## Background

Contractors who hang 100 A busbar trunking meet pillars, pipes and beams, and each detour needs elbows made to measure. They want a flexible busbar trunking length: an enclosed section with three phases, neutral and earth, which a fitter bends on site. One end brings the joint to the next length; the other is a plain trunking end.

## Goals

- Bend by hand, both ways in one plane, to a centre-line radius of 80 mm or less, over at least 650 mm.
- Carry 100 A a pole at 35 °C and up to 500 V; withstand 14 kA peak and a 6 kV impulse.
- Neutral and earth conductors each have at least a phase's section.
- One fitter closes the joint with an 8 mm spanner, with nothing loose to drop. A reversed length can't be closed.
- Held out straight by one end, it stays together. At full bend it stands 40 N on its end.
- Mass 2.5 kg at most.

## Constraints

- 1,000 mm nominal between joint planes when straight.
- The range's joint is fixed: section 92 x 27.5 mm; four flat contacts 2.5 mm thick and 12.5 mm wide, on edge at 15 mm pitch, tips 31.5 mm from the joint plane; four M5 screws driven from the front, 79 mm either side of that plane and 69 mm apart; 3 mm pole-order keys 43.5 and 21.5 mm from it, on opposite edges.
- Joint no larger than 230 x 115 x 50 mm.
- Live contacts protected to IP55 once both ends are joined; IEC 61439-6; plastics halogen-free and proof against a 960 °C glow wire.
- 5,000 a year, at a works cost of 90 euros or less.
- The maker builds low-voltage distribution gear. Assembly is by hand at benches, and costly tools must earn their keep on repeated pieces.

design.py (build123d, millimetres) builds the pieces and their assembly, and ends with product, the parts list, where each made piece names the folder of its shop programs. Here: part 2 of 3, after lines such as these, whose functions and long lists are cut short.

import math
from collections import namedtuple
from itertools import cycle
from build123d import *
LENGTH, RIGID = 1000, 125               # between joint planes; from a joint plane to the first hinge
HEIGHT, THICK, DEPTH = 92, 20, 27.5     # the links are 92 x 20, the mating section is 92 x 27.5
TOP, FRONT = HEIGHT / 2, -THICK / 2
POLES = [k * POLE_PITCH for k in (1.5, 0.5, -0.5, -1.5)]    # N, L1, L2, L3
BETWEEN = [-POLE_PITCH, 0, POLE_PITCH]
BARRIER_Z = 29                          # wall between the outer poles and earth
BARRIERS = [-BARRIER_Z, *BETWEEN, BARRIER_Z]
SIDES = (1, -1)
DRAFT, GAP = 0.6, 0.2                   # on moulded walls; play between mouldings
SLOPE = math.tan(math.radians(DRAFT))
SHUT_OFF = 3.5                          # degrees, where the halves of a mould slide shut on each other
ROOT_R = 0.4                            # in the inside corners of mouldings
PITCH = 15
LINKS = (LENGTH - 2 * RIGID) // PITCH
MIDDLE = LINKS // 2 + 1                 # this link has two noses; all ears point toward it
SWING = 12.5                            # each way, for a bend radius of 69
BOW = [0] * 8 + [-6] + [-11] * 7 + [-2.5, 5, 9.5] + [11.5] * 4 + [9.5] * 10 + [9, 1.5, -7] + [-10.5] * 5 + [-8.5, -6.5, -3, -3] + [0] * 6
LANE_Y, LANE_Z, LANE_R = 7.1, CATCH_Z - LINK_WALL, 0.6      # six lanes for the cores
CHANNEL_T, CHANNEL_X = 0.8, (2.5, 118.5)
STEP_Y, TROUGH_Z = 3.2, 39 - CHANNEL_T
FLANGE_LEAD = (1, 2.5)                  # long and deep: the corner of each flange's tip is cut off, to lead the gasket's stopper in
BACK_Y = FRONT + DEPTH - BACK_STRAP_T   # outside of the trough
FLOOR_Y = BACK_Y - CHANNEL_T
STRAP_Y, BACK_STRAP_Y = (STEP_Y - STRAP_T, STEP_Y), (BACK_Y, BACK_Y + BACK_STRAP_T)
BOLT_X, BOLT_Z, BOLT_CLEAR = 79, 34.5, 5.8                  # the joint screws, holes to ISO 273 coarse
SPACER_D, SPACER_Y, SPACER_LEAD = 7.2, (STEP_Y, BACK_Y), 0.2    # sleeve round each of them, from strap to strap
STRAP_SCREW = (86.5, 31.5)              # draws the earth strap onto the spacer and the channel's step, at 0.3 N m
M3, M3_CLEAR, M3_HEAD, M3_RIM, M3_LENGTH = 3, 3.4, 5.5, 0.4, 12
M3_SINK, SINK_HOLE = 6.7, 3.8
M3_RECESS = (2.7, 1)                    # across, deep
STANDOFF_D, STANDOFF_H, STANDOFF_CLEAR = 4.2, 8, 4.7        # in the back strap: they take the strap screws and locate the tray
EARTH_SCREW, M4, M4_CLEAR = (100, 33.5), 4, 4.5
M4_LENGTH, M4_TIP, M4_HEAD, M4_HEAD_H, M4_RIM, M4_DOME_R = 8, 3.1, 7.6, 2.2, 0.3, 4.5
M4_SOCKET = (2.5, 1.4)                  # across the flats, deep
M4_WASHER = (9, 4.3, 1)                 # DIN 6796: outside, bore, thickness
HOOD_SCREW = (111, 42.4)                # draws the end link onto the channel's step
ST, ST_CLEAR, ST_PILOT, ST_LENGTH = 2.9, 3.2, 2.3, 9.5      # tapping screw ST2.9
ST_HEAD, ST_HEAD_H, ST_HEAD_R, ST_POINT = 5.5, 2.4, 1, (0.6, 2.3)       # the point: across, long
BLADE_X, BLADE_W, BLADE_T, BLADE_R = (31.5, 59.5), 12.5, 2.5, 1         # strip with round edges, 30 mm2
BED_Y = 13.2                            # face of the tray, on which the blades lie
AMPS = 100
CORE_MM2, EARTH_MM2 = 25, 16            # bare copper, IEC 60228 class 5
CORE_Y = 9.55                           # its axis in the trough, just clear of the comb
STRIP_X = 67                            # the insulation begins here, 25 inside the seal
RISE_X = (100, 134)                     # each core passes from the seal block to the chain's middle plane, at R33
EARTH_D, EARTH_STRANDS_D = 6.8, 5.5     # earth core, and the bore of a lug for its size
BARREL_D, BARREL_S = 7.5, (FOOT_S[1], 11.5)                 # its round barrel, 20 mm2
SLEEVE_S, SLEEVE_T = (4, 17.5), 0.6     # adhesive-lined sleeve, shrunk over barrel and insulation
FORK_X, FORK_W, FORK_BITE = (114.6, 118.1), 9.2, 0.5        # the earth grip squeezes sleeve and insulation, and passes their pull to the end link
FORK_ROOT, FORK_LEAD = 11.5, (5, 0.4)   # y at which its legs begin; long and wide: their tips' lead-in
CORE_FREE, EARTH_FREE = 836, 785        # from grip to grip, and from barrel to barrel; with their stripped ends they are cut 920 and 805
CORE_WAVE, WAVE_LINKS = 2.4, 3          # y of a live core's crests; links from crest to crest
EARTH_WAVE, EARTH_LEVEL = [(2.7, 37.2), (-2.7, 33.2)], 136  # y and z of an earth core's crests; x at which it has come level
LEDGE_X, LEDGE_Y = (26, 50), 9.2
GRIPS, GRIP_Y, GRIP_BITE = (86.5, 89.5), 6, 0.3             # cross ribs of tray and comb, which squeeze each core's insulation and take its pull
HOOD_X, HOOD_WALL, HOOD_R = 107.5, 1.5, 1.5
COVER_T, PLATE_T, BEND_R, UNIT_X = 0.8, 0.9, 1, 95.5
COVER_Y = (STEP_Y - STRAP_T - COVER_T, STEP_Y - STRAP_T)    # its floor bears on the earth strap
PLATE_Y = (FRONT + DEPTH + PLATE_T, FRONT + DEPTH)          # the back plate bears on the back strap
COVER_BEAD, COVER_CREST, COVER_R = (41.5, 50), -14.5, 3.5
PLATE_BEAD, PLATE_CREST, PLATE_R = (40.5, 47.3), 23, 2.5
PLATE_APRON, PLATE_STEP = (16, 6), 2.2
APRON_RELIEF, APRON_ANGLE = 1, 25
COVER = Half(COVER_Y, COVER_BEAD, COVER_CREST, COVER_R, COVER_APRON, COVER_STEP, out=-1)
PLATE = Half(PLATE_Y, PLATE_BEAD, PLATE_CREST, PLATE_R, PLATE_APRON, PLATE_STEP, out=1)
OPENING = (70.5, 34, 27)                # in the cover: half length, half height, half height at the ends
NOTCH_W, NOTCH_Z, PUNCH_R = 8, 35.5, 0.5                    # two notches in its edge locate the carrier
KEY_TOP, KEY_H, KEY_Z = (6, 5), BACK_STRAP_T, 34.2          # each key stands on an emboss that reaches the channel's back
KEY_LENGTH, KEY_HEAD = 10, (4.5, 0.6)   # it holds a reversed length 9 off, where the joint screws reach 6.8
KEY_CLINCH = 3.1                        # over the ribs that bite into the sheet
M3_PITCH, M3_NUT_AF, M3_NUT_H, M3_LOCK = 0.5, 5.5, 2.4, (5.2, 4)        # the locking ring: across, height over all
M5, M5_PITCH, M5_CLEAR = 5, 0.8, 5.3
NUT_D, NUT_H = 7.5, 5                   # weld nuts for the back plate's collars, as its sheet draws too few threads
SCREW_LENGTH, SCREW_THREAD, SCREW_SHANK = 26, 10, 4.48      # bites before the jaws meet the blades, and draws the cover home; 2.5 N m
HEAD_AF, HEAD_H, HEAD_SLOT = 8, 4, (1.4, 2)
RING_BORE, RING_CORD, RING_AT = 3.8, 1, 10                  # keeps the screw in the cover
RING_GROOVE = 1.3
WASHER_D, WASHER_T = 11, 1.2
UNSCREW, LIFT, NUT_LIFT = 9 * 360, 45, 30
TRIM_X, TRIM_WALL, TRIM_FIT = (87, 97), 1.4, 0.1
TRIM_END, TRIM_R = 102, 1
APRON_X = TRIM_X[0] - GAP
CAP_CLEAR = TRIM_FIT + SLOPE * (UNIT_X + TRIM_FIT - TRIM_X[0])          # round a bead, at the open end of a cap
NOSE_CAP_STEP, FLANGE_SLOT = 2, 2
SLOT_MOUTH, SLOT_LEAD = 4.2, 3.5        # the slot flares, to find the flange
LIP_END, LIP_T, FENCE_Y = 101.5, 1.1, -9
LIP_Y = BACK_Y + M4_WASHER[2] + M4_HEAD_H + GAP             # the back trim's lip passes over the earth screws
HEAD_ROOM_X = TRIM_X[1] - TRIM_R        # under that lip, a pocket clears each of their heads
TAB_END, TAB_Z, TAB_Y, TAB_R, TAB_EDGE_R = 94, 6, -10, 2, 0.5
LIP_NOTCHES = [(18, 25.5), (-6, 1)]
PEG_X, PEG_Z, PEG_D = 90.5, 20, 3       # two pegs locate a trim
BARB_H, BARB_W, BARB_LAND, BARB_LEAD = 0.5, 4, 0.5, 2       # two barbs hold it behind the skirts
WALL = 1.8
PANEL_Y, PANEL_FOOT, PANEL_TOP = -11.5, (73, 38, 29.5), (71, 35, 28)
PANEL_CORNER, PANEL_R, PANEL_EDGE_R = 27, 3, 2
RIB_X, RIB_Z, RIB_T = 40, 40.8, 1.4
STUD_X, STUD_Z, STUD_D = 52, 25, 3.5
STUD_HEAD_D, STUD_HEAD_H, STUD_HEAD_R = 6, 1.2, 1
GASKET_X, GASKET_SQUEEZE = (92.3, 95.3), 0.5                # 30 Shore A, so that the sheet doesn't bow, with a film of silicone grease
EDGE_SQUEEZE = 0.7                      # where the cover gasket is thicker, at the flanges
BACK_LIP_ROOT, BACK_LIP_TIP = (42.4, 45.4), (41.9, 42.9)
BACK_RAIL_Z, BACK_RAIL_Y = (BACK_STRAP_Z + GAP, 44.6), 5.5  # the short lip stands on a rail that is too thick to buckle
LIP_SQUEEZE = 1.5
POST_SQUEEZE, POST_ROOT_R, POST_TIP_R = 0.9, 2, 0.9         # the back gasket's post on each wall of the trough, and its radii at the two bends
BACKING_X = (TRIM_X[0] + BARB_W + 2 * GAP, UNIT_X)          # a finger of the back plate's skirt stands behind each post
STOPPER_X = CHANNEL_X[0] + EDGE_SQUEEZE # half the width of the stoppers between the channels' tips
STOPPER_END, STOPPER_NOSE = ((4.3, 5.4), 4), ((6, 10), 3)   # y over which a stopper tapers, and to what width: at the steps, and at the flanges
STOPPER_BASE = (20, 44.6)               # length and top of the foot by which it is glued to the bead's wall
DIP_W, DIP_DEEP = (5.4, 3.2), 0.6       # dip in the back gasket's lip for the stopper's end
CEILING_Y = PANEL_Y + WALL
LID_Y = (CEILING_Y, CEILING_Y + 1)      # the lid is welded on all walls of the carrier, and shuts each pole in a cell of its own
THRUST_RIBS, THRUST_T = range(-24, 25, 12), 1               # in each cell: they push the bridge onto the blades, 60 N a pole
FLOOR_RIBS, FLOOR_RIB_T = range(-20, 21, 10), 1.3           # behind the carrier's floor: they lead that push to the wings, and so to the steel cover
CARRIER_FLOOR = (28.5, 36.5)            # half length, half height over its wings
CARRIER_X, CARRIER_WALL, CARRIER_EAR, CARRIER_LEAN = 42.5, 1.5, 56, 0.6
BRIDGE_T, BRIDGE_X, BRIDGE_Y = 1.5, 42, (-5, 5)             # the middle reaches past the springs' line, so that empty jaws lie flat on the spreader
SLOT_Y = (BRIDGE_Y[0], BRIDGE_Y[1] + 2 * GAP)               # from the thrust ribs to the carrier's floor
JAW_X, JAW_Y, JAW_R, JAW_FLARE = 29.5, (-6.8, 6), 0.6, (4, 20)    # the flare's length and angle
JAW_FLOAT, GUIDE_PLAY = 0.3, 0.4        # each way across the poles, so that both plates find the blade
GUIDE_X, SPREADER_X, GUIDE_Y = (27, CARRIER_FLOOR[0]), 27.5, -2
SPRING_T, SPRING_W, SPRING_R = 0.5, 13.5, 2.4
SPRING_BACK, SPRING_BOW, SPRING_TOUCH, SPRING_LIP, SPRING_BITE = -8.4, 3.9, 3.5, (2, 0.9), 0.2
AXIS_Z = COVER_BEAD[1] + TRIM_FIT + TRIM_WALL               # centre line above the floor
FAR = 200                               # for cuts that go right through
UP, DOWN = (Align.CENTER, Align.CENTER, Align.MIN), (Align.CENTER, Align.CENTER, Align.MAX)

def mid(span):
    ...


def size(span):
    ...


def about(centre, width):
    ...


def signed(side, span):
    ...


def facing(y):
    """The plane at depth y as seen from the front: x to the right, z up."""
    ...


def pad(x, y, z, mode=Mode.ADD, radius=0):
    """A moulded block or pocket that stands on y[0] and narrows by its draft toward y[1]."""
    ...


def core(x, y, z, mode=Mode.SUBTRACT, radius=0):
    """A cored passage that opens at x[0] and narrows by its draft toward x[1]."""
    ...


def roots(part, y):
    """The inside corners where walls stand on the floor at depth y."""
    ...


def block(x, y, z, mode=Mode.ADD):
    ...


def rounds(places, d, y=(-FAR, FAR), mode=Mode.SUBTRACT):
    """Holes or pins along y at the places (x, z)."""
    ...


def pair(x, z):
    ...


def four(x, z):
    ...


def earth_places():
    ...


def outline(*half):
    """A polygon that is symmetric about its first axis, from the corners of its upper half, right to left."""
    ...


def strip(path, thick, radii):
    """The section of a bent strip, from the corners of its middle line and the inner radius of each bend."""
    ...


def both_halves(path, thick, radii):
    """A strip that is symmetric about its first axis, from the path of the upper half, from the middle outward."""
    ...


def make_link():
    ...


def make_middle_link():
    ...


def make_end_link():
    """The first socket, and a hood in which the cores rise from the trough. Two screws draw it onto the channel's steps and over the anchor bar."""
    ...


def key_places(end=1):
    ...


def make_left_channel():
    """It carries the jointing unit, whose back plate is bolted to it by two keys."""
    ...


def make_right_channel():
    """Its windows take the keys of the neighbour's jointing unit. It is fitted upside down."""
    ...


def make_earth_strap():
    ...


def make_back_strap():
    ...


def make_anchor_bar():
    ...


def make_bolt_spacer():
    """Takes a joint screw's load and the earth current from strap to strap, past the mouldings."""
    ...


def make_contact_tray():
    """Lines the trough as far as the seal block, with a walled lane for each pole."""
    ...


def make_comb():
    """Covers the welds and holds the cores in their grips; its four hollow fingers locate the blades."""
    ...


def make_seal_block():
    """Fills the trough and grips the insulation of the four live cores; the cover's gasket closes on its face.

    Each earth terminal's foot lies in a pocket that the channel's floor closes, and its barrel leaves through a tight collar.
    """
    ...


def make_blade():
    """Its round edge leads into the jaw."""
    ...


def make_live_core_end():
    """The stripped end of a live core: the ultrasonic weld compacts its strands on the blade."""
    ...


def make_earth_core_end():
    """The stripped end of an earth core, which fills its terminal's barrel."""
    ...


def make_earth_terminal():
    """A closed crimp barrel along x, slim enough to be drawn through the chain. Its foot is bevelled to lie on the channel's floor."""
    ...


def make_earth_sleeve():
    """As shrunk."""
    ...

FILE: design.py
def make_earth_grip():
    """A fork that is pushed over an earth core from behind. Its heel and tips bear beside the port, and the channel shuts it in."""
    (tip, back), jaw = (FRONT + HOOD_WALL + GAP, FLOOR_Y - GAP / 2), EARTH_D / 2 + SLEEVE_T - FORK_BITE
    with BuildPart() as fork:
        core(FORK_X, (tip, back), about(0, FORK_W), Mode.ADD, CHANNEL_T)
        core((FORK_X[1], CHANNEL_X[1] + GAP / 2), (FORK_ROOT + GAP, back - GAP), about(0, FORK_W - 2 * GAP), Mode.ADD, LANE_R)
        with BuildSketch(Plane.YZ.offset(FORK_X[0])) as slot:
            add(outline((FORK_ROOT, jaw), (tip + FORK_LEAD[0], jaw), (tip, jaw + FORK_LEAD[1])))
            fillet(slot.vertices().group_by(Axis.X)[-1], HOOD_R)
        extrude(amount=size(FORK_X), mode=Mode.SUBTRACT)
    return fork.part


# ---------------------------------------------------------------- the jointing unit

def shell_section(half):
    """Middle line, thickness and bend radii of a steel half: floor, bead, skirt, joggle and apron."""
    thick = size(half.floor)
    inner, outer, top = half.bead[0] + thick / 2, half.bead[1] - thick / 2, half.crest - half.out * thick / 2
    joggle, run = half.apron[0] - half.out * APRON_RELIEF, half.out * half.step / math.tan(math.radians(APRON_ANGLE))
    path = [(mid(half.floor), inner), (top, inner), (top, outer), (joggle, outer), (joggle - run, outer + half.step), (half.apron[1], outer + half.step)]
    return path, thick, [BEND_R, half.radius - thick, half.radius - thick, BEND_R, BEND_R]


def shell(half):
    with BuildPart() as steel:
        extrude(Plane.YZ * both_halves(*shell_section(half)), amount=UNIT_X, both=True)
        for end, side in four(1, 1):                        # notches for the arms of the trims
            block(signed(end, (APRON_X, FAR)), (half.apron[0], -half.out * FAR), signed(side, (mid(half.bead), FAR)), Mode.SUBTRACT)
        rounds(four(PEG_X, PEG_Z), PEG_D + GAP)
        rounds(four(BOLT_X, BOLT_Z), M5_CLEAR)
    return steel.part


def panel_outline(half_length, half_height, end_height, inset=0):
    """A rectangle with its corners cut off to clear the screws."""
    run = (half_height - end_height) / math.tan(math.radians(PANEL_CORNER))
    with BuildSketch() as shape:
        add(outline((half_length, end_height), (half_length - run, half_height), (run - half_length, half_height), (-half_length, end_height)))
        if inset:
            offset(amount=-inset, kind=Kind.INTERSECTION)
        fillet(shape.vertices(), PANEL_R - inset)
    return shape.sketch


def opening_corners():
    """Of the cover's opening, once round, each with its radius."""
    length, height, end = OPENING
    corner = length - (height - end) / math.tan(math.radians(PANEL_CORNER))
    quarter = [(length, end, PANEL_R), (corner, height, PANEL_R), (NOTCH_W / 2, height, PUNCH_R), (NOTCH_W / 2, NOTCH_Z, PUNCH_R)]
    upper = quarter + [(-x, z, r) for x, z, r in reversed(quarter)]
    return upper + [(-x, -z, r) for x, z, r in upper]


def make_cover():
    with BuildPart() as cover:
        add(shell(COVER))
        with BuildSketch() as opening:
            Polygon(*[corner[:2] for corner in opening_corners()], align=None)
            for x, z, radius in opening_corners():
                fillet(opening.vertices().sort_by_distance((x, z, 0))[0], radius)
        extrude(facing(COVER_Y[1]) * opening.sketch, amount=COVER_T, mode=Mode.SUBTRACT)
    return cover.part


def make_back_plate():
    with BuildPart() as plate:
        add(shell(PLATE))
        finger_tip = PLATE_APRON[1] - PLATE_STEP * math.tan(math.radians(APRON_ANGLE / 2))      # as long as the apron, but left straight
        for end, side in four(1, 1):
            block(signed(end, BACKING_X), (PLATE_APRON[0], finger_tip), signed(side, (PLATE_BEAD[1] - PLATE_T, PLATE_BEAD[1])))
        for y, mode in ((PLATE_Y[1], Mode.ADD), (PLATE_Y[0], Mode.SUBTRACT)):       # an emboss under each key
            with BuildSketch(facing(y)), Locations(*key_places(), *key_places(-1)):
                RectangleRounded(KEY_TOP[0] + 2 * KEY_H, KEY_TOP[1] + 2 * KEY_H, KEY_H + PUNCH_R)
            extrude(amount=KEY_H, taper=45, mode=mode)
        rounds(key_places() + key_places(-1), M3)
    return plate.part


def make_weld_nut():
    """ISO metric M5 for a joint screw."""
    with BuildPart() as nut:
        Cylinder(NUT_D / 2, NUT_H, align=UP)
        Hole(M5 / 2)
    return nut.part


def make_bridge_housing():
    with BuildPart() as housing:
        loft([facing(COVER_Y[0]) * panel_outline(*PANEL_FOOT), facing(PANEL_Y) * panel_outline(*PANEL_TOP)], ruled=True)
        fillet(housing.faces().sort_by(Axis.Y)[0].edges(), PANEL_EDGE_R)
        for side in SIDES:
            pad(about(side * RIB_X, RIB_T), (COVER_Y[0] - BEND_R, PANEL_Y), about(0, 2 * RIB_Z))
        share = (CEILING_Y - COVER_Y[0]) / (PANEL_Y - COVER_Y[0])
        ceiling = [foot + share * (top - foot) for foot, top in zip(PANEL_FOOT, PANEL_TOP)]
        loft([facing(COVER_Y[0]) * panel_outline(*PANEL_FOOT, WALL), facing(CEILING_Y) * panel_outline(*ceiling, WALL)], ruled=True, mode=Mode.SUBTRACT)
        fillet(roots(housing, CEILING_Y), 2 * ROOT_R)
        rounds(four(STUD_X, STUD_Z), STUD_D + GAP)
    return housing.part


def carrier_body(stud_end):
    """Four walled slots. Its wings lie behind the cover, and its four studs pass through the lid and the housing in front."""
    floor, length, outer_z = SLOT_Y[1], about(0, 2 * CARRIER_X + CARRIER_WALL), BARRIER_Z + CARRIER_WALL / 2
    inner, outer, rim, ear = CARRIER_X, CARRIER_X + CARRIER_WALL, LID_Y[1], LID_Y[1] + WALL
    with BuildPart() as carrier:
        with BuildSketch():                                 # end walls and ears
            Polygon((inner, COVER_Y[0]), (inner + CARRIER_LEAN, rim), (CARRIER_EAR, rim), (CARRIER_EAR, ear),
                    (outer + CARRIER_LEAN, ear), (outer, COVER_Y[0]), align=None)
            mirror(about=Plane.YZ)
        extrude(amount=outer_z, both=True)
        pad(about(0, FAR), (floor, rim), about(0, 2 * outer_z), Mode.INTERSECT)
        block(about(0, 2 * CARRIER_FLOOR[0]), (floor, floor + WALL), about(0, 2 * BARRIER_Z))
        for z in BARRIERS:
            pad(length, (floor, rim), about(z, CARRIER_WALL))
            pad(length, (floor, (BED_Y if z in BETWEEN else LEDGE_Y) - 0.5), about(z, CARRIER_WALL))
        fillet(roots(carrier, floor + WALL), ROOT_R)
        edges = sorted([-BARRIER_Z, BARRIER_Z, *[edge for z in POLES for edge in about(z, BLADE_T + 2 * (BRIDGE_T + GUIDE_PLAY))]])
        for guide in zip(edges[::2], edges[1::2]):          # ribs that guide the plates and stop the springs
            for side in SIDES:
                pad(signed(side, GUIDE_X), (floor, GUIDE_Y), guide)
        for z in POLES:                                     # holds an empty jaw open
            pad(about(0, 2 * SPREADER_X), (floor, GUIDE_Y), about(z, BLADE_T - 2 * JAW_FLOAT))
        for side in SIDES:                                  # wings, and lugs in the cover's notches
            block(about(0, 2 * CARRIER_FLOOR[0]), (COVER_Y[1], COVER_Y[1] + WALL), signed(side, (BARRIER_Z, CARRIER_FLOOR[1])))
            block(about(0, NOTCH_W - GAP), COVER_Y, signed(side, (BARRIER_Z, NOTCH_Z - GAP)))
        for x in FLOOR_RIBS:
            pad(about(x, FLOOR_RIB_T), (floor + WALL, BED_Y - 0.5), about(0, 2 * BARRIER_Z))
        rounds(four(STUD_X, STUD_Z), STUD_D, (rim, stud_end), Mode.ADD)
    return carrier.part


def make_carrier_lid():
    """The front stop of the bridges, which keeps them and their springs off the housing. The carrier's studs locate it."""
    with BuildPart() as lid:                                # without the ridges that melt in welding
        pad(about(0, 2 * CARRIER_EAR), LID_Y[::-1], about(0, 2 * BARRIER_Z + CARRIER_WALL), radius=ROOT_R)
        for low, high in zip(BARRIERS, BARRIERS[1:]):
            for x in THRUST_RIBS:
                pad(about(x, THRUST_T), (LID_Y[1], SLOT_Y[0]), (low + CARRIER_WALL / 2 + GAP, high - CARRIER_WALL / 2 - GAP))
        rounds(four(STUD_X, STUD_Z), STUD_D + GAP)
    return lid.part


def stud_head():
    with BuildPart() as head:
        Cylinder(STUD_HEAD_D / 2, STUD_HEAD_H, align=UP)
        fillet(head.edges().group_by(Axis.Z)[-1], STUD_HEAD_R)
    return head.part


def make_bridge_carrier():
    """Its studs are drawn as hot-staked."""
    with BuildPart() as carrier:
        add(carrier_body(PANEL_Y))
        with Locations(facing(PANEL_Y)), Locations(*four(STUD_X, STUD_Z)):
            add(stud_head())
    return carrier.part


def jaw_section():
    flare = Vector(JAW_FLARE[0], 0).rotate(Axis.Z, JAW_FLARE[1])
    return [(JAW_Y[0], BRIDGE_T / 2), (JAW_Y[1], BRIDGE_T / 2), (JAW_Y[1] + flare.X, BRIDGE_T / 2 + flare.Y)], BRIDGE_T, [BRIDGE_T]


def make_bridge_plate():
    """Its contact face is z = 0; two of them, face to face, make a bridge with a flared jaw at each end."""
    with BuildPart() as plate:
        extrude(Plane.YZ * strip(*jaw_section()), amount=BRIDGE_X, both=True)
        with BuildSketch() as cuts:
            with Locations((0, BRIDGE_Y[1])):
                Rectangle(2 * JAW_X, THICK, align=(Align.CENTER, Align.MIN))
            with Locations((0, BRIDGE_Y[0])):               # leaves a heel in the bow of each spring
                Rectangle(2 * JAW_X, THICK, align=(Align.CENTER, Align.MAX))
            fillet(cuts.vertices(), JAW_R)
        extrude(amount=THICK, mode=Mode.SUBTRACT)
    return plate.part


def spring_section():
    touch = BLADE_T / 2 + BRIDGE_T + SPRING_T / 2 - SPRING_BITE
    path = [(SPRING_BACK + SPRING_T / 2, SPRING_BOW), (SPRING_TOUCH, touch), (SPRING_TOUCH + SPRING_LIP[0], touch + SPRING_LIP[1])]
    return path, SPRING_T, [SPRING_R] * 2


def make_jaw_spring():
    with BuildPart() as spring:
        extrude(Plane.YZ * both_halves(*spring_section()), amount=SPRING_W / 2, both=True)
    return spring.part


def cap(x, y, z, radius):
    """A block that stands on y[0], is rounded along its crest at y[1], and has a blended rim at its end x[1]."""
    with BuildPart() as hump:
        pad(x, y, z)
        fillet(hump.edges().filter_by(Axis.X).group_by(Axis.Y)[0 if y[1] < y[0] else -1], radius)
        fillet(hump.faces().sort_by(Axis.X)[-1].edges().filter_by(lambda e: abs(e.center().Y - y[0]) > GAP), TRIM_R)
    return hump.part


def bead_room(half):
    """The inside of a trim's upper cap, from its crest to the tip of its arm."""
    face, foot, length = half.floor[0], half.bead[0], (TRIM_X[0], UNIT_X + TRIM_FIT)
    deep = (half.apron[1] - half.out * CAP_CLEAR, half.crest + half.out * CAP_CLEAR)
    with BuildPart() as room:
        core(length, deep, (foot - CAP_CLEAR, half.bead[1] + CAP_CLEAR), Mode.ADD)
        fillet(room.edges().filter_by(lambda e: e.bounding_box().size.X > 1).group_by(Axis.Y)[0 if half.out < 0 else -1], half.radius)
        with BuildSketch(Plane.YZ.offset(length[0])):       # clears the bend at the foot of the bead
            Polygon((face, foot), (face, foot - BEND_R), (face + half.out * BEND_R, foot), align=None)
        extrude(amount=size(length), dir=(1, 0, 0))
    return room.part


def arm_room(half):
    """The inside of its arm, from the tip to the face of the barb."""
    (notch, tip), clear = half.apron, CAP_CLEAR + GAP
    return (TRIM_X[0] - 1, UNIT_X + clear), (tip, notch - half.out * GAP), (half.bead[1] - 2 * TRIM_WALL, half.bead[1] + clear)


def arm_end(half):
    """The x at which the tip of a cap's arm ends."""
    return UNIT_X - size((half.floor[1], half.apron[1])) * math.tan(math.radians(SHUT_OFF))


def trim(half):
    """A bar across the end of a steel half, with two pegs, and a cap over each bead whose arm clips into the skirt's notch."""
    floor, bead, crest, radius, *_, out = half
    grow, (tip, catch) = TRIM_FIT + TRIM_WALL, arm_room(half)[1]
    barb_z, arm_z = bead[1] - BARB_H, bead[1] + BARB_H
    with BuildPart() as bar:
        add(cap((TRIM_X[0] - 1, TRIM_X[1]), (tip, crest + out * grow), (bead[0] - grow - SLOPE * size((tip, floor[0])), bead[1] + grow), radius + TRIM_WALL))
        block(TRIM_X, (floor[0], floor[0] + out * grow), (0, bead[0] - BEND_R))
        split(bisect_by=Plane.YZ.offset(TRIM_X[0]))
        add(bead_room(half), mode=Mode.SUBTRACT)
        pad(*arm_room(half), Mode.SUBTRACT)
        block((0, UNIT_X + TRIM_FIT), (floor[0], tip), (0, mid(bead)), Mode.SUBTRACT)
        with BuildSketch():                                 # the arm narrows toward its tip
            Polygon((UNIT_X, floor[1]), (arm_end(half), tip), (FAR, tip), (FAR, floor[1]), align=None)
        extrude(amount=FAR, both=True, mode=Mode.SUBTRACT)
        with BuildSketch(Plane.YZ.offset(TRIM_X[0])):       # the barb and its lead-in
            Polygon((catch, arm_z), (catch, barb_z), (catch - out * BARB_LAND, barb_z), (catch - out * (BARB_LAND + BARB_LEAD), arm_z), align=None)
        extrude(amount=BARB_W, dir=(1, 0, 0))
        mirror(about=Plane.XY)
        rounds(pair(PEG_X, PEG_Z), PEG_D, (floor[0], floor[1] + out * TRIM_FIT), Mode.ADD)
    return bar.part


def nose_rooms(side):
    """The slot for the channel's flange in a cover trim's cap, and the hollow of the nose beyond it."""
    flange = side * (TOP - CHANNEL_T / 2)
    return [((UNIT_X - 1, FAR), (COVER_Y[1], FRONT - 0.3), about(flange, FLANGE_SLOT)),
            ((TRIM_X[1], FAR), (COVER_Y[1], COVER_CREST + NOSE_CAP_STEP), about(side * mid(COVER_BEAD), size(COVER_BEAD) - 2 * NOSE_CAP_STEP))]


def make_cover_trim():
    grow, face, across = TRIM_FIT + TRIM_WALL, COVER_Y[0], about(0, 2 * (COVER_BEAD[0] - BEND_R))
    small, steel_end = NOSE_CAP_STEP - grow, UNIT_X + TRIM_FIT
    with BuildPart() as tab:
        pad((TRIM_X[0] - 2 * TAB_R, TAB_END), (face - grow, TAB_Y), about(0, 2 * TAB_Z), radius=TAB_R)
        fillet(tab.faces().sort_by(Axis.Y)[0].edges(), TAB_EDGE_R)
        pad((TRIM_X[0] - 1, TRIM_X[0] + grow), (face - grow, FENCE_Y), across)
        split(bisect_by=Plane.YZ.offset(TRIM_X[0]))
    with BuildPart() as noses:                              # smaller caps that ride on the channel's flanges
        for side in SIDES:
            add(cap((UNIT_X - 1, TRIM_END), (COVER_Y[1], COVER_CREST + small), signed(side, (COVER_BEAD[0] + small, COVER_BEAD[1] - small)), COVER_R))
        split(bisect_by=Plane.YZ.offset(steel_end))
    with BuildPart() as bar:
        add([trim(COVER), tab.part, noses.part])
        block((steel_end, LIP_END), (COVER_Y[1] - grow, COVER_Y[1]), about(0, 2 * (COVER_BEAD[0] + COVER_T)))
        for side in SIDES:
            slot, hollow = nose_rooms(side)
            pad(*slot, Mode.SUBTRACT)
            mouth = Pos(0, mid(slot[2])) * outline((COVER_Y[1], SLOT_MOUTH / 2), (COVER_Y[1] - SLOT_LEAD, (FLANGE_SLOT - GAP) / 2))
            extrude(Plane.YZ.offset(slot[0][0]) * mouth, amount=TRIM_X[1] + GAP - slot[0][0], dir=(1, 0, 0), mode=Mode.SUBTRACT)
            add(cap(*hollow, COVER_R - grow), mode=Mode.SUBTRACT)
        pad((TRIM_X[0] + grow, TAB_END - grow), (face, TAB_Y + grow), about(0, 2 * (TAB_Z - grow)), Mode.SUBTRACT, TAB_R - grow)
    return bar.part


def make_back_trim():
    with BuildPart() as bar:
        add(trim(PLATE))
        block((UNIT_X - LIP_T, TRIM_X[1]), (LIP_Y, LIP_Y + LIP_T), about(0, 2 * (PLATE_BEAD[0] - BEND_R)))
        block((UNIT_X + GAP, TRIM_END), (LIP_Y, LIP_Y + LIP_T), about(0, 2 * PLATE_BEAD[0]))
        for notch in LIP_NOTCHES:
            block((TRIM_X[1] + 0.5, FAR), (0, FAR), signed(-1, notch), Mode.SUBTRACT)
        for side in SIDES:
            block((HEAD_ROOM_X, TRIM_END), (PLATE_Y[0], LIP_Y), about(side * EARTH_SCREW[1], M4_HEAD), Mode.SUBTRACT)
    return bar.part

def gasket(half, rail, end, radii=()):
    """A frame in a steel half: a rail along each bead, and at both ends a bar that follows the steel's bends.

    Each is given by the corners (y, z) of its upper half; radii are further corners of the bar, as (y, z, radius).
    """
    thick = size(half.floor)
    wall = half.bead[0] + thick
    with BuildSketch() as bar:
        add(outline(*end))
        for y, z, radius in ((half.floor[1], wall, BEND_R + thick), (half.crest - half.out * thick, wall, half.radius - thick), *radii):
            fillet([bar.vertices().sort_by_distance((*corner, 0))[0] for corner in pair(y, z)], radius)
    with BuildPart() as frame:
        with BuildSketch(Plane.YZ):
            Polygon(*rail, align=None)
            mirror(about=Plane.XZ)
        extrude(amount=GASKET_X[1])
        extrude(Plane.YZ.offset(GASKET_X[0]) * bar.sketch, amount=size(GASKET_X))
        mirror(about=Plane.YZ)
    return frame.part


def stopper(start, taper, z):
    """A layer of a stopper, which is a little wider than the gap between two channels and tapers at its end."""
    (shoulder, end), tip = taper[0], taper[1] / 2
    extrude(Pos(0, 0, mid(z)) * Rot(0, 0, 90) * outline((end, tip), (shoulder, STOPPER_X), (start, STOPPER_X)), amount=size(z) / 2, both=True)


def make_cover_gasket():
    """Closes on the edges of the flanges, the steps and the seal block; two stoppers fill the gap between the channels' tips."""
    crown, wall, flange = COVER_CREST + COVER_T, COVER_BEAD[0] + COVER_T, TOP - CHANNEL_T
    (low, high), face = about(mid(COVER_BEAD), size(GASKET_X)), FRONT + EDGE_SQUEEZE
    flare = Rot(0, 0, 90) * outline((face + FLANGE_LEAD[1] + GAP, STOPPER_X), (face, STOPPER_X + FLANGE_LEAD[0]))      # at its root, fills the flanges' lead-ins
    with BuildPart() as frame:
        add(gasket(COVER, [(crown, low), (face, low), (face, high), (crown, high)],
                   [(STEP_Y + GASKET_SQUEEZE, flange - 0.5), (STEP_Y - 0.5, flange + EDGE_SQUEEZE), (crown, flange + EDGE_SQUEEZE), (crown, wall), (COVER_Y[1], wall)]))
        for side in SIDES:                                  # its nose enters between the flanges; the back gasket's lip closes on its end
            stopper(face - 1, STOPPER_NOSE, signed(side, (flange - GAP, high)))
            stopper(face - 1, STOPPER_END, signed(side, (wall, flange - GAP)))
            stopper(COVER_Y[1], STOPPER_END, signed(side, (BACK_RAIL_Z[0], wall)))
            block(about(0, STOPPER_BASE[0]), (face - 1, COVER_Y[1]), signed(side, (wall, STOPPER_BASE[1])))
            extrude(Pos(0, 0, side * mid(COVER_BEAD)) * flare, amount=size(GASKET_X) / 2, both=True)
    return frame.part


def make_back_gasket():
    """Closes round the trough, and with a lip on the back of each step. Its free half closes on the next length.

    Each post of an end bar fills the room between the trough's wall and a steel finger of the back plate.
    """
    crown, wall, skirt = PLATE_CREST - PLATE_T, PLATE_BEAD[0] + PLATE_T, PLATE_BEAD[1] - PLATE_T
    tip, floor, trough = STEP_Y + CHANNEL_T - LIP_SQUEEZE, BACK_Y - GASKET_SQUEEZE, TROUGH_Z + CHANNEL_T - POST_SQUEEZE
    rail = [(tip, BACK_LIP_TIP[0]), (BACK_RAIL_Y, BACK_RAIL_Z[0]), (PLATE_Y[1], BACK_RAIL_Z[0]), (PLATE_Y[1], wall), (PLATE_CREST - PLATE_R, wall),
            (crown, BACK_LIP_ROOT[0]), (crown, BACK_LIP_ROOT[1]), (BACK_RAIL_Y, BACK_RAIL_Z[1]), (tip, BACK_LIP_TIP[1])]
    bar = [(PLATE_Y[1], wall), (crown, wall), (crown, skirt), (BACK_RAIL_Y, skirt), (tip, BACK_LIP_TIP[1]), (tip, trough), (floor, trough)]
    with BuildPart() as frame:
        add(gasket(PLATE, rail, bar, [(crown, skirt, PLATE_R - PLATE_T), (tip, trough, POST_TIP_R), (floor, trough, POST_ROOT_R)]))
        extrude(Rot(0, 0, 90) * outline((tip + DIP_DEEP, DIP_W[1] / 2), (tip, DIP_W[0] / 2)), amount=HEIGHT, both=True, mode=Mode.SUBTRACT)
    return frame.part


def make_joint_screw():
    """Slotted hexagon head, 8 across flats; ISO metric M5 rolled on the end of the shank."""
    with BuildPart() as screw:
        with BuildSketch():
            RegularPolygon(HEAD_AF / 2, 6, major_radius=False)
        extrude(amount=HEAD_H)
        Cone(HEAD_AF / 2 - 0.1 + HEAD_H * math.sqrt(3), HEAD_AF / 2 - 0.1, HEAD_H, align=UP, mode=Mode.INTERSECT)
        block(about(0, 2 * HEAD_AF), about(0, HEAD_SLOT[0]), (HEAD_H - HEAD_SLOT[1], HEAD_H), Mode.SUBTRACT)
        thread, groove = SCREW_THREAD - SCREW_LENGTH, about(-RING_AT, RING_GROOVE)
        with BuildSketch(Plane.XZ):
            Polygon((0, 0), (0, -SCREW_LENGTH), (M5 / 2 - 0.5, -SCREW_LENGTH), (M5 / 2, 0.5 - SCREW_LENGTH), (M5 / 2, thread), (SCREW_SHANK / 2, thread),
                    (SCREW_SHANK / 2, groove[0]), (RING_BORE / 2, groove[0]), (RING_BORE / 2, groove[1]), (SCREW_SHANK / 2, groove[1]), (SCREW_SHANK / 2, 0), align=None)
        revolve(axis=Axis.Z)
    return screw.part


# ---------------------------------------------------------------- standard parts

def conical_washer(outside, bore, thick):
    with BuildPart() as washer:                             # DIN 6796; without its dish
        Cylinder(outside / 2, thick, align=UP)
        Hole(bore / 2)
    return washer.part


def make_conical_washer():
    return conical_washer(WASHER_D, M5_CLEAR, WASHER_T)


def make_earth_washer():
    return conical_washer(*M4_WASHER)


def make_key():
    with BuildPart() as key:                                # self-clinching pin 3 x 10, or stud M3 x 10; the ribs under its head as a plain collar
        Cylinder(M3 / 2, KEY_LENGTH, align=UP)
        chamfer(key.edges().group_by(Axis.Z)[-1], M3_PITCH)
        Cylinder(KEY_CLINCH / 2, PLATE_T, align=UP)
        Cylinder(KEY_HEAD[0] / 2, KEY_HEAD[1], align=DOWN)
    return key.part


def make_key_nut():
    with BuildPart() as nut:                                # ISO 10511 M3
        with BuildSketch():
            RegularPolygon(M3_NUT_AF / 2, 6, major_radius=False)
        extrude(amount=M3_NUT_H)
        Cylinder(M3_LOCK[0] / 2, M3_LOCK[1], align=UP)
        chamfer(nut.edges().group_by(Axis.Z)[-1], ROOT_R)
        Hole(M3 / 2)
    return nut.part


def make_hood_screw():
    with BuildPart() as screw:                              # pan head ST2.9 x 9.5, hexalobular
        Cylinder(ST_HEAD / 2, ST_HEAD_H, align=UP)
        fillet(screw.edges().group_by(Axis.Z)[-1], ST_HEAD_R)
        Cylinder(ST / 2, ST_LENGTH - ST_POINT[1], align=DOWN)
        with Locations((0, 0, -ST_LENGTH)):
            Cone(ST_POINT[0] / 2, ST / 2, ST_POINT[1], align=UP)
        extrude(Plane.XY.offset(ST_HEAD_H) * lobed_recess(), amount=-M3_RECESS[1], mode=Mode.SUBTRACT)
    return screw.part


def lobed_recess():
    with BuildSketch() as recess:
        Circle(M3_RECESS[0] / 2)
        with PolarLocations(M3_RECESS[0] / 2 + 0.15, 6):
            Circle(0.5, mode=Mode.SUBTRACT)
    return recess.sketch


def make_retaining_ring():
    with BuildPart() as ring:
        Torus((RING_BORE + RING_CORD) / 2, RING_CORD / 2)
    return ring.part


def make_standoff():
    with BuildPart() as standoff:                           # self-clinching, M3 x 8; without the head that sinks into the sheet
        Cylinder(STANDOFF_D / 2, STANDOFF_H, align=UP)
        Hole(M3 / 2)
    return standoff.part


def make_strap_screw():
    with BuildPart() as screw:                              # ISO 14581 M3 x 12
        Cone(M3 / 2, M3_HEAD / 2, (M3_HEAD - M3) / 2, align=DOWN)
        Cylinder(M3_HEAD / 2, M3_RIM, align=UP)
        Cylinder(M3 / 2, M3_LENGTH - M3_RIM, align=DOWN)
        extrude(Plane.XY.offset(M3_RIM) * lobed_recess(), amount=-M3_RECESS[1], mode=Mode.SUBTRACT)
    return screw.part


def make_earth_screw():
    shank, tip, rim, crown = M4 / 2, M4_TIP / 2, (M4_HEAD / 2, M4_RIM), (M4_TIP / 2, M4_HEAD_H)
    with BuildPart() as screw:                              # ISO 7380 M4 x 8
        with BuildSketch(Plane.XZ):
            with BuildLine():
                Polyline(crown, (0, M4_HEAD_H), (0, -M4_LENGTH), (tip, -M4_LENGTH), (shank, shank - tip - M4_LENGTH), (shank, 0), (rim[0], 0), rim)
                RadiusArc(rim, crown, -M4_DOME_R)
            make_face()
        revolve(axis=Axis.Z)
        with BuildSketch(Plane.XY.offset(M4_HEAD_H)):
            RegularPolygon(M4_SOCKET[0] / 2, 6, major_radius=False)
        extrude(amount=-M4_SOCKET[1], mode=Mode.SUBTRACT)
    return screw.part


# ---------------------------------------------------------------- assembly

def hinge_places():
    """Each hinge, turned the way that the chain leaves it."""
    places = [Pos(RIGID, 0, AXIS_Z) * Rot(0, 0, BOW[0])]
    for angle in BOW[1:]:
        places.append(places[-1] * Pos(PITCH, 0, 0) * Rot(0, 0, angle))
    return places


def copies(piece, *numbers):
    return [f"{piece}-{n}" for n in numbers]


def point(place, *local):
    return [round(v, 4) for v in (place * Pos(*local)).position]


def way(place, *local):
    return [round(v, 6) for v in (place * Pos(*local)).position - place.position]


if __name__ == "__main__":
    hinges = hinge_places()
    flip, forward, backward = Rot(0, 180, 0), Rot(90, 0, 0), Rot(-90, 0, 0)
    unit = Pos(0, 0, AXIS_Z)
    left, right = ends = [unit, hinges[-1] * Pos(RIGID, 0, 0) * flip]       # alike but for the channel's openings for the keys
    earths = [(end, side) for end in ends for side in SIDES]
    terminals = [end * place for end in ends for place in earth_places()]
    poles = [(left, z) for z in POLES] + [(right, -z) for z in POLES]
    bolts = [unit * Pos(x, 0, z) for x, z in four(BOLT_X, BOLT_Z)]
    keys = [unit * Pos(x, 0, z) for x, z in key_places() + key_places(-1)]
    head_y = COVER_Y[0] - WASHER_T

    link, end_link, hood_screw, standoff = make_link(), make_end_link(), make_hood_screw(), make_standoff()
    tray, comb, seal_block, key_pin, key_nut = make_contact_tray(), make_comb(), make_seal_block(), make_key(), make_key_nut()
    blade, live_core_end = make_blade(), make_live_core_end()
    earth_terminal, earth_core_end, earth_washer = make_earth_terminal(), make_earth_core_end(), make_earth_washer()
    earth_sleeve, earth_grip, anchor_bar = make_earth_sleeve(), make_earth_grip(), make_anchor_bar()
    earth_strap, back_strap, strap_screw, earth_screw = make_earth_strap(), make_back_strap(), make_strap_screw(), make_earth_screw()
    bridge_plate, jaw_spring, cover_trim, back_trim = make_bridge_plate(), make_jaw_spring(), make_cover_trim(), make_back_trim()
    joint_screw, washer, ring, spacer, weld_nut = make_joint_screw(), make_conical_washer(), make_retaining_ring(), make_bolt_spacer(), make_weld_nut()

    assembly = Compound(children=[
        left * make_left_channel(),  # Left channel-1
        right * make_right_channel(),  # Right channel-1
        *[end * tray for end in ends],  # Contact tray
        *[end * Pos(BLADE_X[0], BED_Y - BLADE_W / 2, z) * blade for end, z in poles],  # Blade
        *[end * Pos(0, 0, z) * live_core_end for end, z in poles],  # Live core end
        *[place * earth_terminal for place in terminals],  # Earth terminal
        *[place * earth_core_end for place in terminals],  # Earth core end
        *[place * earth_sleeve for place in terminals],  # Earth sleeve
        *[end * Pos(0, 0, side * EARTH_SCREW[1]) * earth_grip for end, side in earths],  # Earth grip
        *[end * Pos(EARTH_SCREW[0], BACK_Y, side * EARTH_SCREW[1]) * backward * earth_washer for end, side in earths],  # Earth washer
        *[end * Pos(EARTH_SCREW[0], BACK_Y + M4_WASHER[2], side * EARTH_SCREW[1]) * backward * earth_screw for end, side in earths],  # Earth screw
        *[end * comb for end in ends],  # Comb
        *[end * seal_block for end in ends],  # Seal block
        *[end * earth_strap for end in ends],  # Earth strap
        *[end * back_strap for end in ends],  # Back strap
        *[end * anchor_bar for end in ends],  # Anchor bar
        *[end * Pos(STRAP_SCREW[0], BACK_STRAP_Y[1], side * STRAP_SCREW[1]) * forward * standoff for end, side in earths],  # Standoff
        *[end * Pos(BOLT_X, SPACER_Y[0], side * BOLT_Z) * backward * spacer for end, side in earths],  # Bolt spacer
        *[end * Pos(STRAP_SCREW[0], STRAP_Y[0] + (M3_SINK - M3_HEAD) / 2, side * STRAP_SCREW[1]) * forward * strap_screw for end, side in earths],  # Strap screw
        *[end * end_link for end in ends],  # End link
        *[end * Pos(HOOD_SCREW[0], STEP_Y + CHANNEL_T, side * HOOD_SCREW[1]) * backward * hood_screw for end, side in earths],  # Hood screw
        *[hinge * link for hinge in hinges[:MIDDLE - 1]],  # Link
        hinges[MIDDLE - 1] * make_middle_link(),  # Middle link-1
        *[hinge * Pos(PITCH, 0, 0) * flip * link for hinge in hinges[MIDDLE:-1]],  # Link
        unit * make_back_plate(),  # Back plate-1
        *[bolt * Pos(0, PLATE_Y[0], 0) * backward * weld_nut for bolt in bolts],  # Weld nut
        *[key * Pos(0, BACK_Y + PLATE_T, 0) * forward * key_pin for key in keys[:2]],  # Key stud
        *[key * Pos(0, BACK_Y + PLATE_T, 0) * forward * key_pin for key in keys[2:]],  # Key pin
        *[key * Pos(0, FLOOR_Y, 0) * forward * key_nut for key in keys[:2]],  # Key nut
        unit * make_back_gasket(),  # Back gasket-1
        *[place * back_trim for place in (unit, unit * flip)],  # Back trim
        unit * make_cover(),  # Cover-1
        unit * make_cover_gasket(),  # Cover gasket-1
        *[place * cover_trim for place in (unit, unit * flip)],  # Cover trim
        unit * make_bridge_housing(),  # Bridge housing-1
        unit * make_bridge_carrier(),  # Bridge carrier-1
        unit * make_carrier_lid(),  # Carrier lid-1
        *[unit * Pos(0, 0, z) * turn * Pos(0, 0, BLADE_T / 2) * bridge_plate for z in POLES for turn in (Rot(), flip)],  # Bridge plate
        *[unit * Pos(side * (CARRIER_X - GAP - SPRING_W / 2), 0, z) * jaw_spring for z in POLES for side in SIDES],  # Jaw spring
        *[bolt * Pos(0, head_y, 0) * forward * Rot(0, 0, 90) * joint_screw for bolt in bolts],  # Joint screw
        *[bolt * Pos(0, COVER_Y[0], 0) * forward * washer for bolt in bolts],  # Conical washer
        *[bolt * Pos(0, head_y + RING_AT, 0) * forward * ring for bolt in bolts],  # Retaining ring
    ])

    WHITE, PAINT, BLACK = "#e8e8e6 plastic", "#e8e8e6 paint", "#1f2324 plastic"
    STEEL, COPPER = "galvanised steel DX51D", "copper ETP"
    FROM_FRONT, FROM_BACK = {"from": [0, -1, 0], "travel": 50}, {"from": [0, 1, 0], "travel": 50}
    corners, key_copies = (1, 2, 3, 4), copies("Key stud", 1, 2) + copies("Key pin", 1, 2)
    withdrawn = UNSCREW + 360 * LIFT / M5_PITCH             # out of its nut, a screw lifts with the cover and turns no more
    nuts_off = 360 * NUT_LIFT / M3_PITCH                    # likewise a nut that is off its key
    chain = ["End link-1", *copies("Link", *range(1, MIDDLE)), "Middle link-1", *copies("Link", *range(MIDDLE, LINKS)), "End link-2"]
    sockets = [*hinges[:MIDDLE - 1], *hinges[MIDDLE:]]      # each link snaps in along the socket of its hinge
    chain_bodies = ["frame", *[f"link {n}" for n in range(1, LINKS + 1)], "open end"]

    def made(folder, material, finish, **more):
        return {"folder": folder, "material": material, "finish": finish, **more}

    def numbers(end, each):
        """The copy numbers of a piece that end 1 or 2 has so many of."""
        return range((end - 1) * each + 1, end * each + 1)

    def end_copies(end):
        counts = {1: ["Contact tray", "Comb", "Seal block", "Earth strap", "Back strap", "Anchor bar", "End link"],
                  2: ["Earth terminal", "Earth core end", "Earth sleeve", "Earth grip", "Earth screw", "Earth washer",
                      "Hood screw", "Strap screw", "Standoff", "Bolt spacer"],
                  4: ["Blade", "Live core end"]}
        return [name for each, pieces in counts.items() for piece in pieces for name in copies(piece, *numbers(end, each))]

    def end_joins(end, casing):
        return [*[[f"Live core end-{n}", f"Blade-{n}", "weld"] for n in numbers(end, 4)],       # ultrasonic
                *[[f"Earth core end-{n}", f"Earth terminal-{n}", "crimp"] for n in numbers(end, 2)],
                *[[f"Earth sleeve-{n}", f"Earth terminal-{n}", "glue"] for n in numbers(end, 2)],       # by its hot-melt lining
                *[[f"Earth grip-{n}", f"Earth sleeve-{n}", "clamp"] for n in numbers(end, 2)],
                [f"Back strap-{end}", casing, "weld"],                  # four spot welds, which carry the earth current
                [f"Anchor bar-{end}", casing, "weld"],                  # two spot welds
                *[[f"Standoff-{n}", f"Back strap-{end}", "press"] for n in numbers(end, 2)],     # clinched
                [f"Seal block-{end}", casing, "glue"]]                  # bedded in elastic sealant

    def core_steps():
        """Everything that is done to the cores, at both ends, before either end is closed."""
        return [*[{"group": f"earth {n}", "steps": [{"put": [f"Earth terminal-{n}"]},
                                                    *[{"put": [f"{piece}-{n}"], "from": way(place, 1, 0, 0), "travel": 30} for piece in ("Earth core end", "Earth sleeve")]]}
                  for n, place in enumerate(terminals, 1)],
                *[{"put": [f"@earth {n}"], "from": way(place, -1, 0, 0), "travel": 30} for n, place in enumerate(terminals, 1)],
                *[{"put": [f"Seal block-{end}"], "from": way(place, -1, 0, 0), "travel": 60} for end, place in enumerate(ends, 1)],
                *[{"group": f"contact {n}", "steps": [{"put": [f"Live core end-{n}"]}, {"put": [f"Blade-{n}"], "from": way(place, 0, 0, 1), "travel": 20}]}
                  for n, (place, _) in enumerate(poles, 1)],
                *[{"put": [f"@contact {n}"], **FROM_FRONT} for n, _ in enumerate(poles, 1)]]

    def end_steps(end, casing):
        """Closes one end of the chain, from which the cores stand out."""
        pairs = numbers(end, 2)
        return [{"put": copies("Earth grip", *pairs), **FROM_BACK},
                {"put": [f"Contact tray-{end}"], **FROM_BACK},
                {"group": f"strap {end}", "steps": [{"put": [f"Back strap-{end}"]}, {"put": copies("Standoff", *pairs), **FROM_BACK}]},
                {"group": f"casing {end}", "steps": [{"put": [casing]}, {"put": [f"@strap {end}"], **FROM_BACK}, {"put": [f"Anchor bar-{end}"], **FROM_FRONT}]},
                {"put": [f"@casing {end}"], **FROM_BACK},
                *[{"put": copies(piece, *pairs), **FROM_BACK} for piece in ("Hood screw", "Earth washer", "Earth screw")],
                {"put": copies("Bolt spacer", *pairs), **FROM_FRONT},
                *[{"put": [f"{piece}-{end}"], **FROM_FRONT} for piece in ("Comb", "Earth strap")],
                {"put": copies("Strap screw", *pairs), **FROM_FRONT}]

    def wave(crests):
        """The points of a core in its lane of the chain, from the y and z of its crests in turn."""
        return [point(hinge, PITCH / 2, *at) for hinge, at in zip(hinges[WAVE_LINKS:-WAVE_LINKS:WAVE_LINKS], cycle(crests))]

    def live_core(pole, net, colour):
        """From blade to blade. At each end it passes the seal block as its grommet, and the grips of tray and comb keep its pull off the weld."""
        welds, grips, rise = {}, {}, {}
        for end, (hand, n) in enumerate((("left", pole), ("right", pole + len(POLES))), 1):
            place, z = poles[n - 1]
            inward = way(place, 1, 0, 0)
            welds[hand] = {"on": f"Blade-{n}", "drawn": f"Live core end-{n}", "by": "weld", "at": point(place, STRIP_X, CORE_Y, z), "out": inward,
                           "fitted_in_place": True, "after": f"@contact {n}"}
            grips[f"{hand} grip"] = {"by": f"Contact tray-{end}", "at": point(place, GRIPS[0], CORE_Y, z), "along": inward, "after": f"Contact tray-{end}"}
            rise[hand] = [point(place, x, y, z) for x, y in ((RISE_X[0], CORE_Y), (mid(RISE_X), CORE_Y / 2), (RISE_X[1], 0))]
        tail, course = GRIPS[0] - STRIP_X, [*rise["left"], *wave([(side * CORE_WAVE, POLES[pole - 1]) for side in SIDES]), *reversed(rise["right"])]
        return {"name": f"Core {net}", "after": chain[-2], "ends": welds, "holds": grips,
                "runs": [["left", tail, "left grip", CORE_FREE, *course, "right grip", tail, "right"]],
                "wires": [[net, "left.1", "right.1", f"{CORE_MM2} mm2 silicone 600 V {colour}", AMPS]]}

    def earth_lead(name, side, first, last):
        """From channel to channel. It is threaded with its first terminal on, and then gets the last. Each earth grip clamps it through a sleeve."""
        def lug(n):
            return {"on": f"Earth terminal-{n}", "drawn": f"Earth core end-{n}", "by": f"ring M{M4}", "mm2": EARTH_MM2,
                    "at": point(terminals[n - 1], BARREL_S[1], 0, 0), "out": way(terminals[n - 1], 1, 0, 0)}
        z = side * EARTH_SCREW[1]
        course = [point(left, EARTH_LEVEL, 0, z), *wave([(y, side * crest) for y, crest in EARTH_WAVE]), point(right, EARTH_LEVEL, 0, -z)]
        return {"name": name, "after": f"@earth {first}",
                "ends": {"left": lug(first), "right": {**lug(last), "fitted_in_place": True, "after": f"@earth {last}"}},
                "runs": [["left", EARTH_FREE, *course, "right"]],
                "wires": [["PE", "left.1", "right.1", f"{EARTH_MM2} mm2 XLPE flex 600 V green-yellow"]]}

    def bent_to(angles):
        return {f"bend {n}": angle - drawn for n, (angle, drawn) in enumerate(zip(angles, BOW), 1)}

    def screws_at(angle):
        return {f"screw {n}": angle for n in corners}

    product = {
        "name": "Flexible busbar trunking length, 1 m, 100 A",
        "yearly": 5000,
        "pieces": {
            "Link": made("link", "PA6 V0", WHITE),
            "Middle link": made("middle_link", "PA6 V0", WHITE),
            "End link": made("end_link", "PA6 V0", WHITE),
            "Left channel": made("left_channel", STEEL, PAINT),
            "Right channel": made("right_channel", STEEL, PAINT),
            "Contact tray": made("contact_tray", "PA6 V0", WHITE),
            "Comb": made("comb", "PA6-GF30 V0", BLACK),
            "Seal block": made("seal_block", "rubber EPDM", "black rubber"),
            "Earth strap": made("earth_strap", STEEL, "zinc steel"),
            "Back strap": made("back_strap", STEEL, PAINT),                     # all painted steel is bare at its earth faces
            "Anchor bar": made("anchor_bar", STEEL, PAINT),
            "Bolt spacer": made("bolt_spacer", "cold-heading steel C10C", "zinc steel"),
            "Blade": made("blade", COPPER, "gold"),
            "Earth terminal": made("earth_terminal", COPPER, "tin"),
            "Earth grip": made("earth_grip", "PA6-GF30 V0", BLACK),
            "Cover": made("cover", STEEL, PAINT),
            "Back plate": made("back_plate", STEEL, PAINT),
            "Weld nut": made("weld_nut", "cold-heading steel C10C", PAINT,
                             threads=[{"male": False, "d": M5, "pitch": M5_PITCH, "from": [0, 0, 0], "to": [0, 0, NUT_H]}]),
            "Cover trim": made("cover_trim", "PC-ABS V0", WHITE),
            "Back trim": made("back_trim", "PC-ABS V0", WHITE),
            "Cover gasket": made("cover_gasket", "rubber EPDM", "grey rubber"),
            "Back gasket": made("back_gasket", "rubber EPDM", "grey rubber"),
            "Bridge housing": made("bridge_housing", "PC-ABS V0", WHITE),
            "Bridge carrier": made("bridge_carrier", "PA6-GF30 V0", BLACK, set=True),
            "Carrier lid": made("carrier_lid", "PA6-GF30 V0", BLACK),
            "Bridge plate": made("bridge_plate", COPPER, "silver"),
            "Jaw spring": made("jaw_spring", "stainless spring steel 301", "stainless steel", flexible=True),
            "Joint screw": made("joint_screw", "bolt steel 23MnB4", "zinc steel",
                                threads=[{"male": True, "d": M5, "pitch": M5_PITCH, "from": [0, 0, SCREW_THREAD - SCREW_LENGTH], "to": [0, 0, -SCREW_LENGTH]}]),
            "Conical washer": {"bought": "conical spring washer DIN 6796 M5", "material": "spring steel", "finish": "zinc steel", "grams": 0.7},
            "Retaining ring": {"bought": f"ORING {RING_BORE}x{RING_CORD}"},
            "Strap screw": {"bought": "countersunk hexalobular screw ISO 14581 M3x12", "material": "steel", "finish": "zinc steel", "grams": 0.7,
                            "threads": [{"male": True, "d": M3, "pitch": M3_PITCH, "from": [0, 0, -2], "to": [0, 0, M3_RIM - M3_LENGTH]}]},
            "Standoff": {"bought": f"STANDOFF M{M3}x{STANDOFF_H}"},
            "Earth screw": {"bought": "ISO7380 M4x8", "finish": "stainless steel"},
            "Earth washer": {"bought": "conical spring washer DIN 6796 M4, stainless", "material": "stainless spring steel 301", "finish": "stainless steel", "grams": 0.4},
            "Hood screw": {"bought": f"TAPPING {ST}x{ST_LENGTH}", "finish": "stainless steel"},
            "Key stud": {"bought": "self-clinching stud for sheet from 0.5 mm, M3x10", "material": "steel", "finish": "zinc steel", "grams": 0.6,
                         "threads": [{"male": True, "d": M3, "pitch": M3_PITCH, "from": [0, 0, PLATE_T], "to": [0, 0, KEY_LENGTH]}]},
            "Key pin": {"bought": "self-clinching locating pin for thin sheet, 3x10", "material": "steel", "finish": "zinc steel", "grams": 0.6},
            "Key nut": {"bought": "ISO10511 M3"},
            "Live core end": {"bought": "fine-stranded copper core 25 mm2, IEC 60228 class 5: its stripped end", "material": COPPER, "finish": "copper", "grams": 5},
            "Earth core end": {"bought": "fine-stranded copper core 16 mm2, IEC 60228 class 5: its stripped end", "material": COPPER, "finish": "copper", "grams": 1.4},
            "Earth sleeve": {"bought": "adhesive-lined elastomer heat-shrink sleeve 12/4, halogen-free", "material": "TPE", "finish": "green rubber", "grams": 0.2},
        },
        "bodies": {
            "frame": ["Left channel-1", *end_copies(1)],
            **{body: [name] for body, name in zip(chain_bodies[1:-1], chain[1:-1])},
            "open end": ["Right channel-1", *end_copies(2)],
            "back": ["Back plate-1", "Back gasket-1", *copies("Back trim", 1, 2), *copies("Weld nut", *corners), *key_copies],
            **{f"nut {n}": [f"Key nut-{n}"] for n in (1, 2)},
            "cover": ["Cover-1", "Cover gasket-1", "Bridge housing-1", "Bridge carrier-1", "Carrier lid-1", *copies("Cover trim", 1, 2),
                      *copies("Bridge plate", *range(1, 9)), *copies("Jaw spring", *range(1, 9))],
            **{f"screw {n}": [f"Joint screw-{n}", f"Conical washer-{n}", f"Retaining ring-{n}"] for n in corners},
        },
        "joins": [
            *end_joins(1, "Left channel-1"), *end_joins(2, "Right channel-1"),
            *[[a, b, "snap"] for a, b in zip(chain, chain[1:])],
            *[[f"Weld nut-{n}", "Back plate-1", "weld"] for n in corners],      # without the projections that melt
            *[[name, "Back plate-1", "press"] for name in key_copies],          # clinched
            *[[f"Back trim-{n}", "Back plate-1", "snap"] for n in (1, 2)],      # all four are also bedded in sealant, which closes the pegs' holes
            *[[f"Cover trim-{n}", "Cover-1", "snap"] for n in (1, 2)],
            ["Back gasket-1", "Back plate-1", "glue"],
            ["Cover gasket-1", "Cover-1", "glue"],
            ["Carrier lid-1", "Bridge carrier-1", "weld"],  # ultrasonic, once the greased bridges are in
            ["Bridge carrier-1", "Bridge housing-1", "stake"],
            ["Bridge housing-1", "Cover-1", "glue"],        # a bead of elastic sealant
        ],
        "joints": [                                         # nothing locks a hinge: the bend stays because the run holds both ends
            *[{"name": f"bend {n}", "type": "hinge", "on": chain_bodies[n - 1], "moves": chain_bodies[n], "at": point(hinge, 0, 0, 0), "axis": [0, 0, 1],
               "range": [-SWING - drawn, SWING - drawn]} for n, (hinge, drawn) in enumerate(zip(hinges, BOW), 1)],
            {"name": "cover", "type": "slide", "on": "frame", "moves": "cover", "at": point(unit, 0, 0, 0), "axis": [0, -1, 0], "range": [0, LIFT],
             "comes_out": True, "after": screws_at(withdrawn), "holds_by": ["Bridge plate-2", "Blade-1"]},       # unscrewed, it hangs by the grip of its jaws
            {"name": "back", "type": "slide", "on": "frame", "moves": "back", "at": point(unit, 0, PLATE_Y[1], 0), "axis": [0, 1, 0], "range": [0, THICK],
             "comes_out": True, "after": {**screws_at(withdrawn), "cover": LIFT, "nut 1": nuts_off, "nut 2": nuts_off}},     # only to change the unit
            *[{"name": f"nut {n}", "type": "screw", "on": "back", "moves": f"nut {n}", "at": point(key, 0, FLOOR_Y, 0), "axis": [0, -1, 0], "pitch": M3_PITCH,
               "range": [0, nuts_off], "comes_out": True, "after": {**screws_at(withdrawn), "cover": LIFT}} for n, key in zip((1, 2), keys)],
            *[{"name": f"screw {n}", "type": "screw", "on": "back", "moves": f"screw {n}", "at": point(bolt, 0, head_y, 0), "axis": [0, -1, 0],
               "pitch": M5_PITCH, "range": [0, withdrawn], "comes_out": True} for n, bolt in zip(corners, bolts)],
        ],
        "stops": [
            *[{"joint": f"bend {n}", "at": side * SWING - drawn, "between": chain[n - 1:n + 1]} for n, drawn in enumerate(BOW, 1) for side in SIDES],
            {"joint": "cover", "at": 0, "between": ["Cover-1", "Earth strap-1"]},
            {"joint": "back", "at": 0, "between": ["Back plate-1", "Back strap-1"]},
        ],
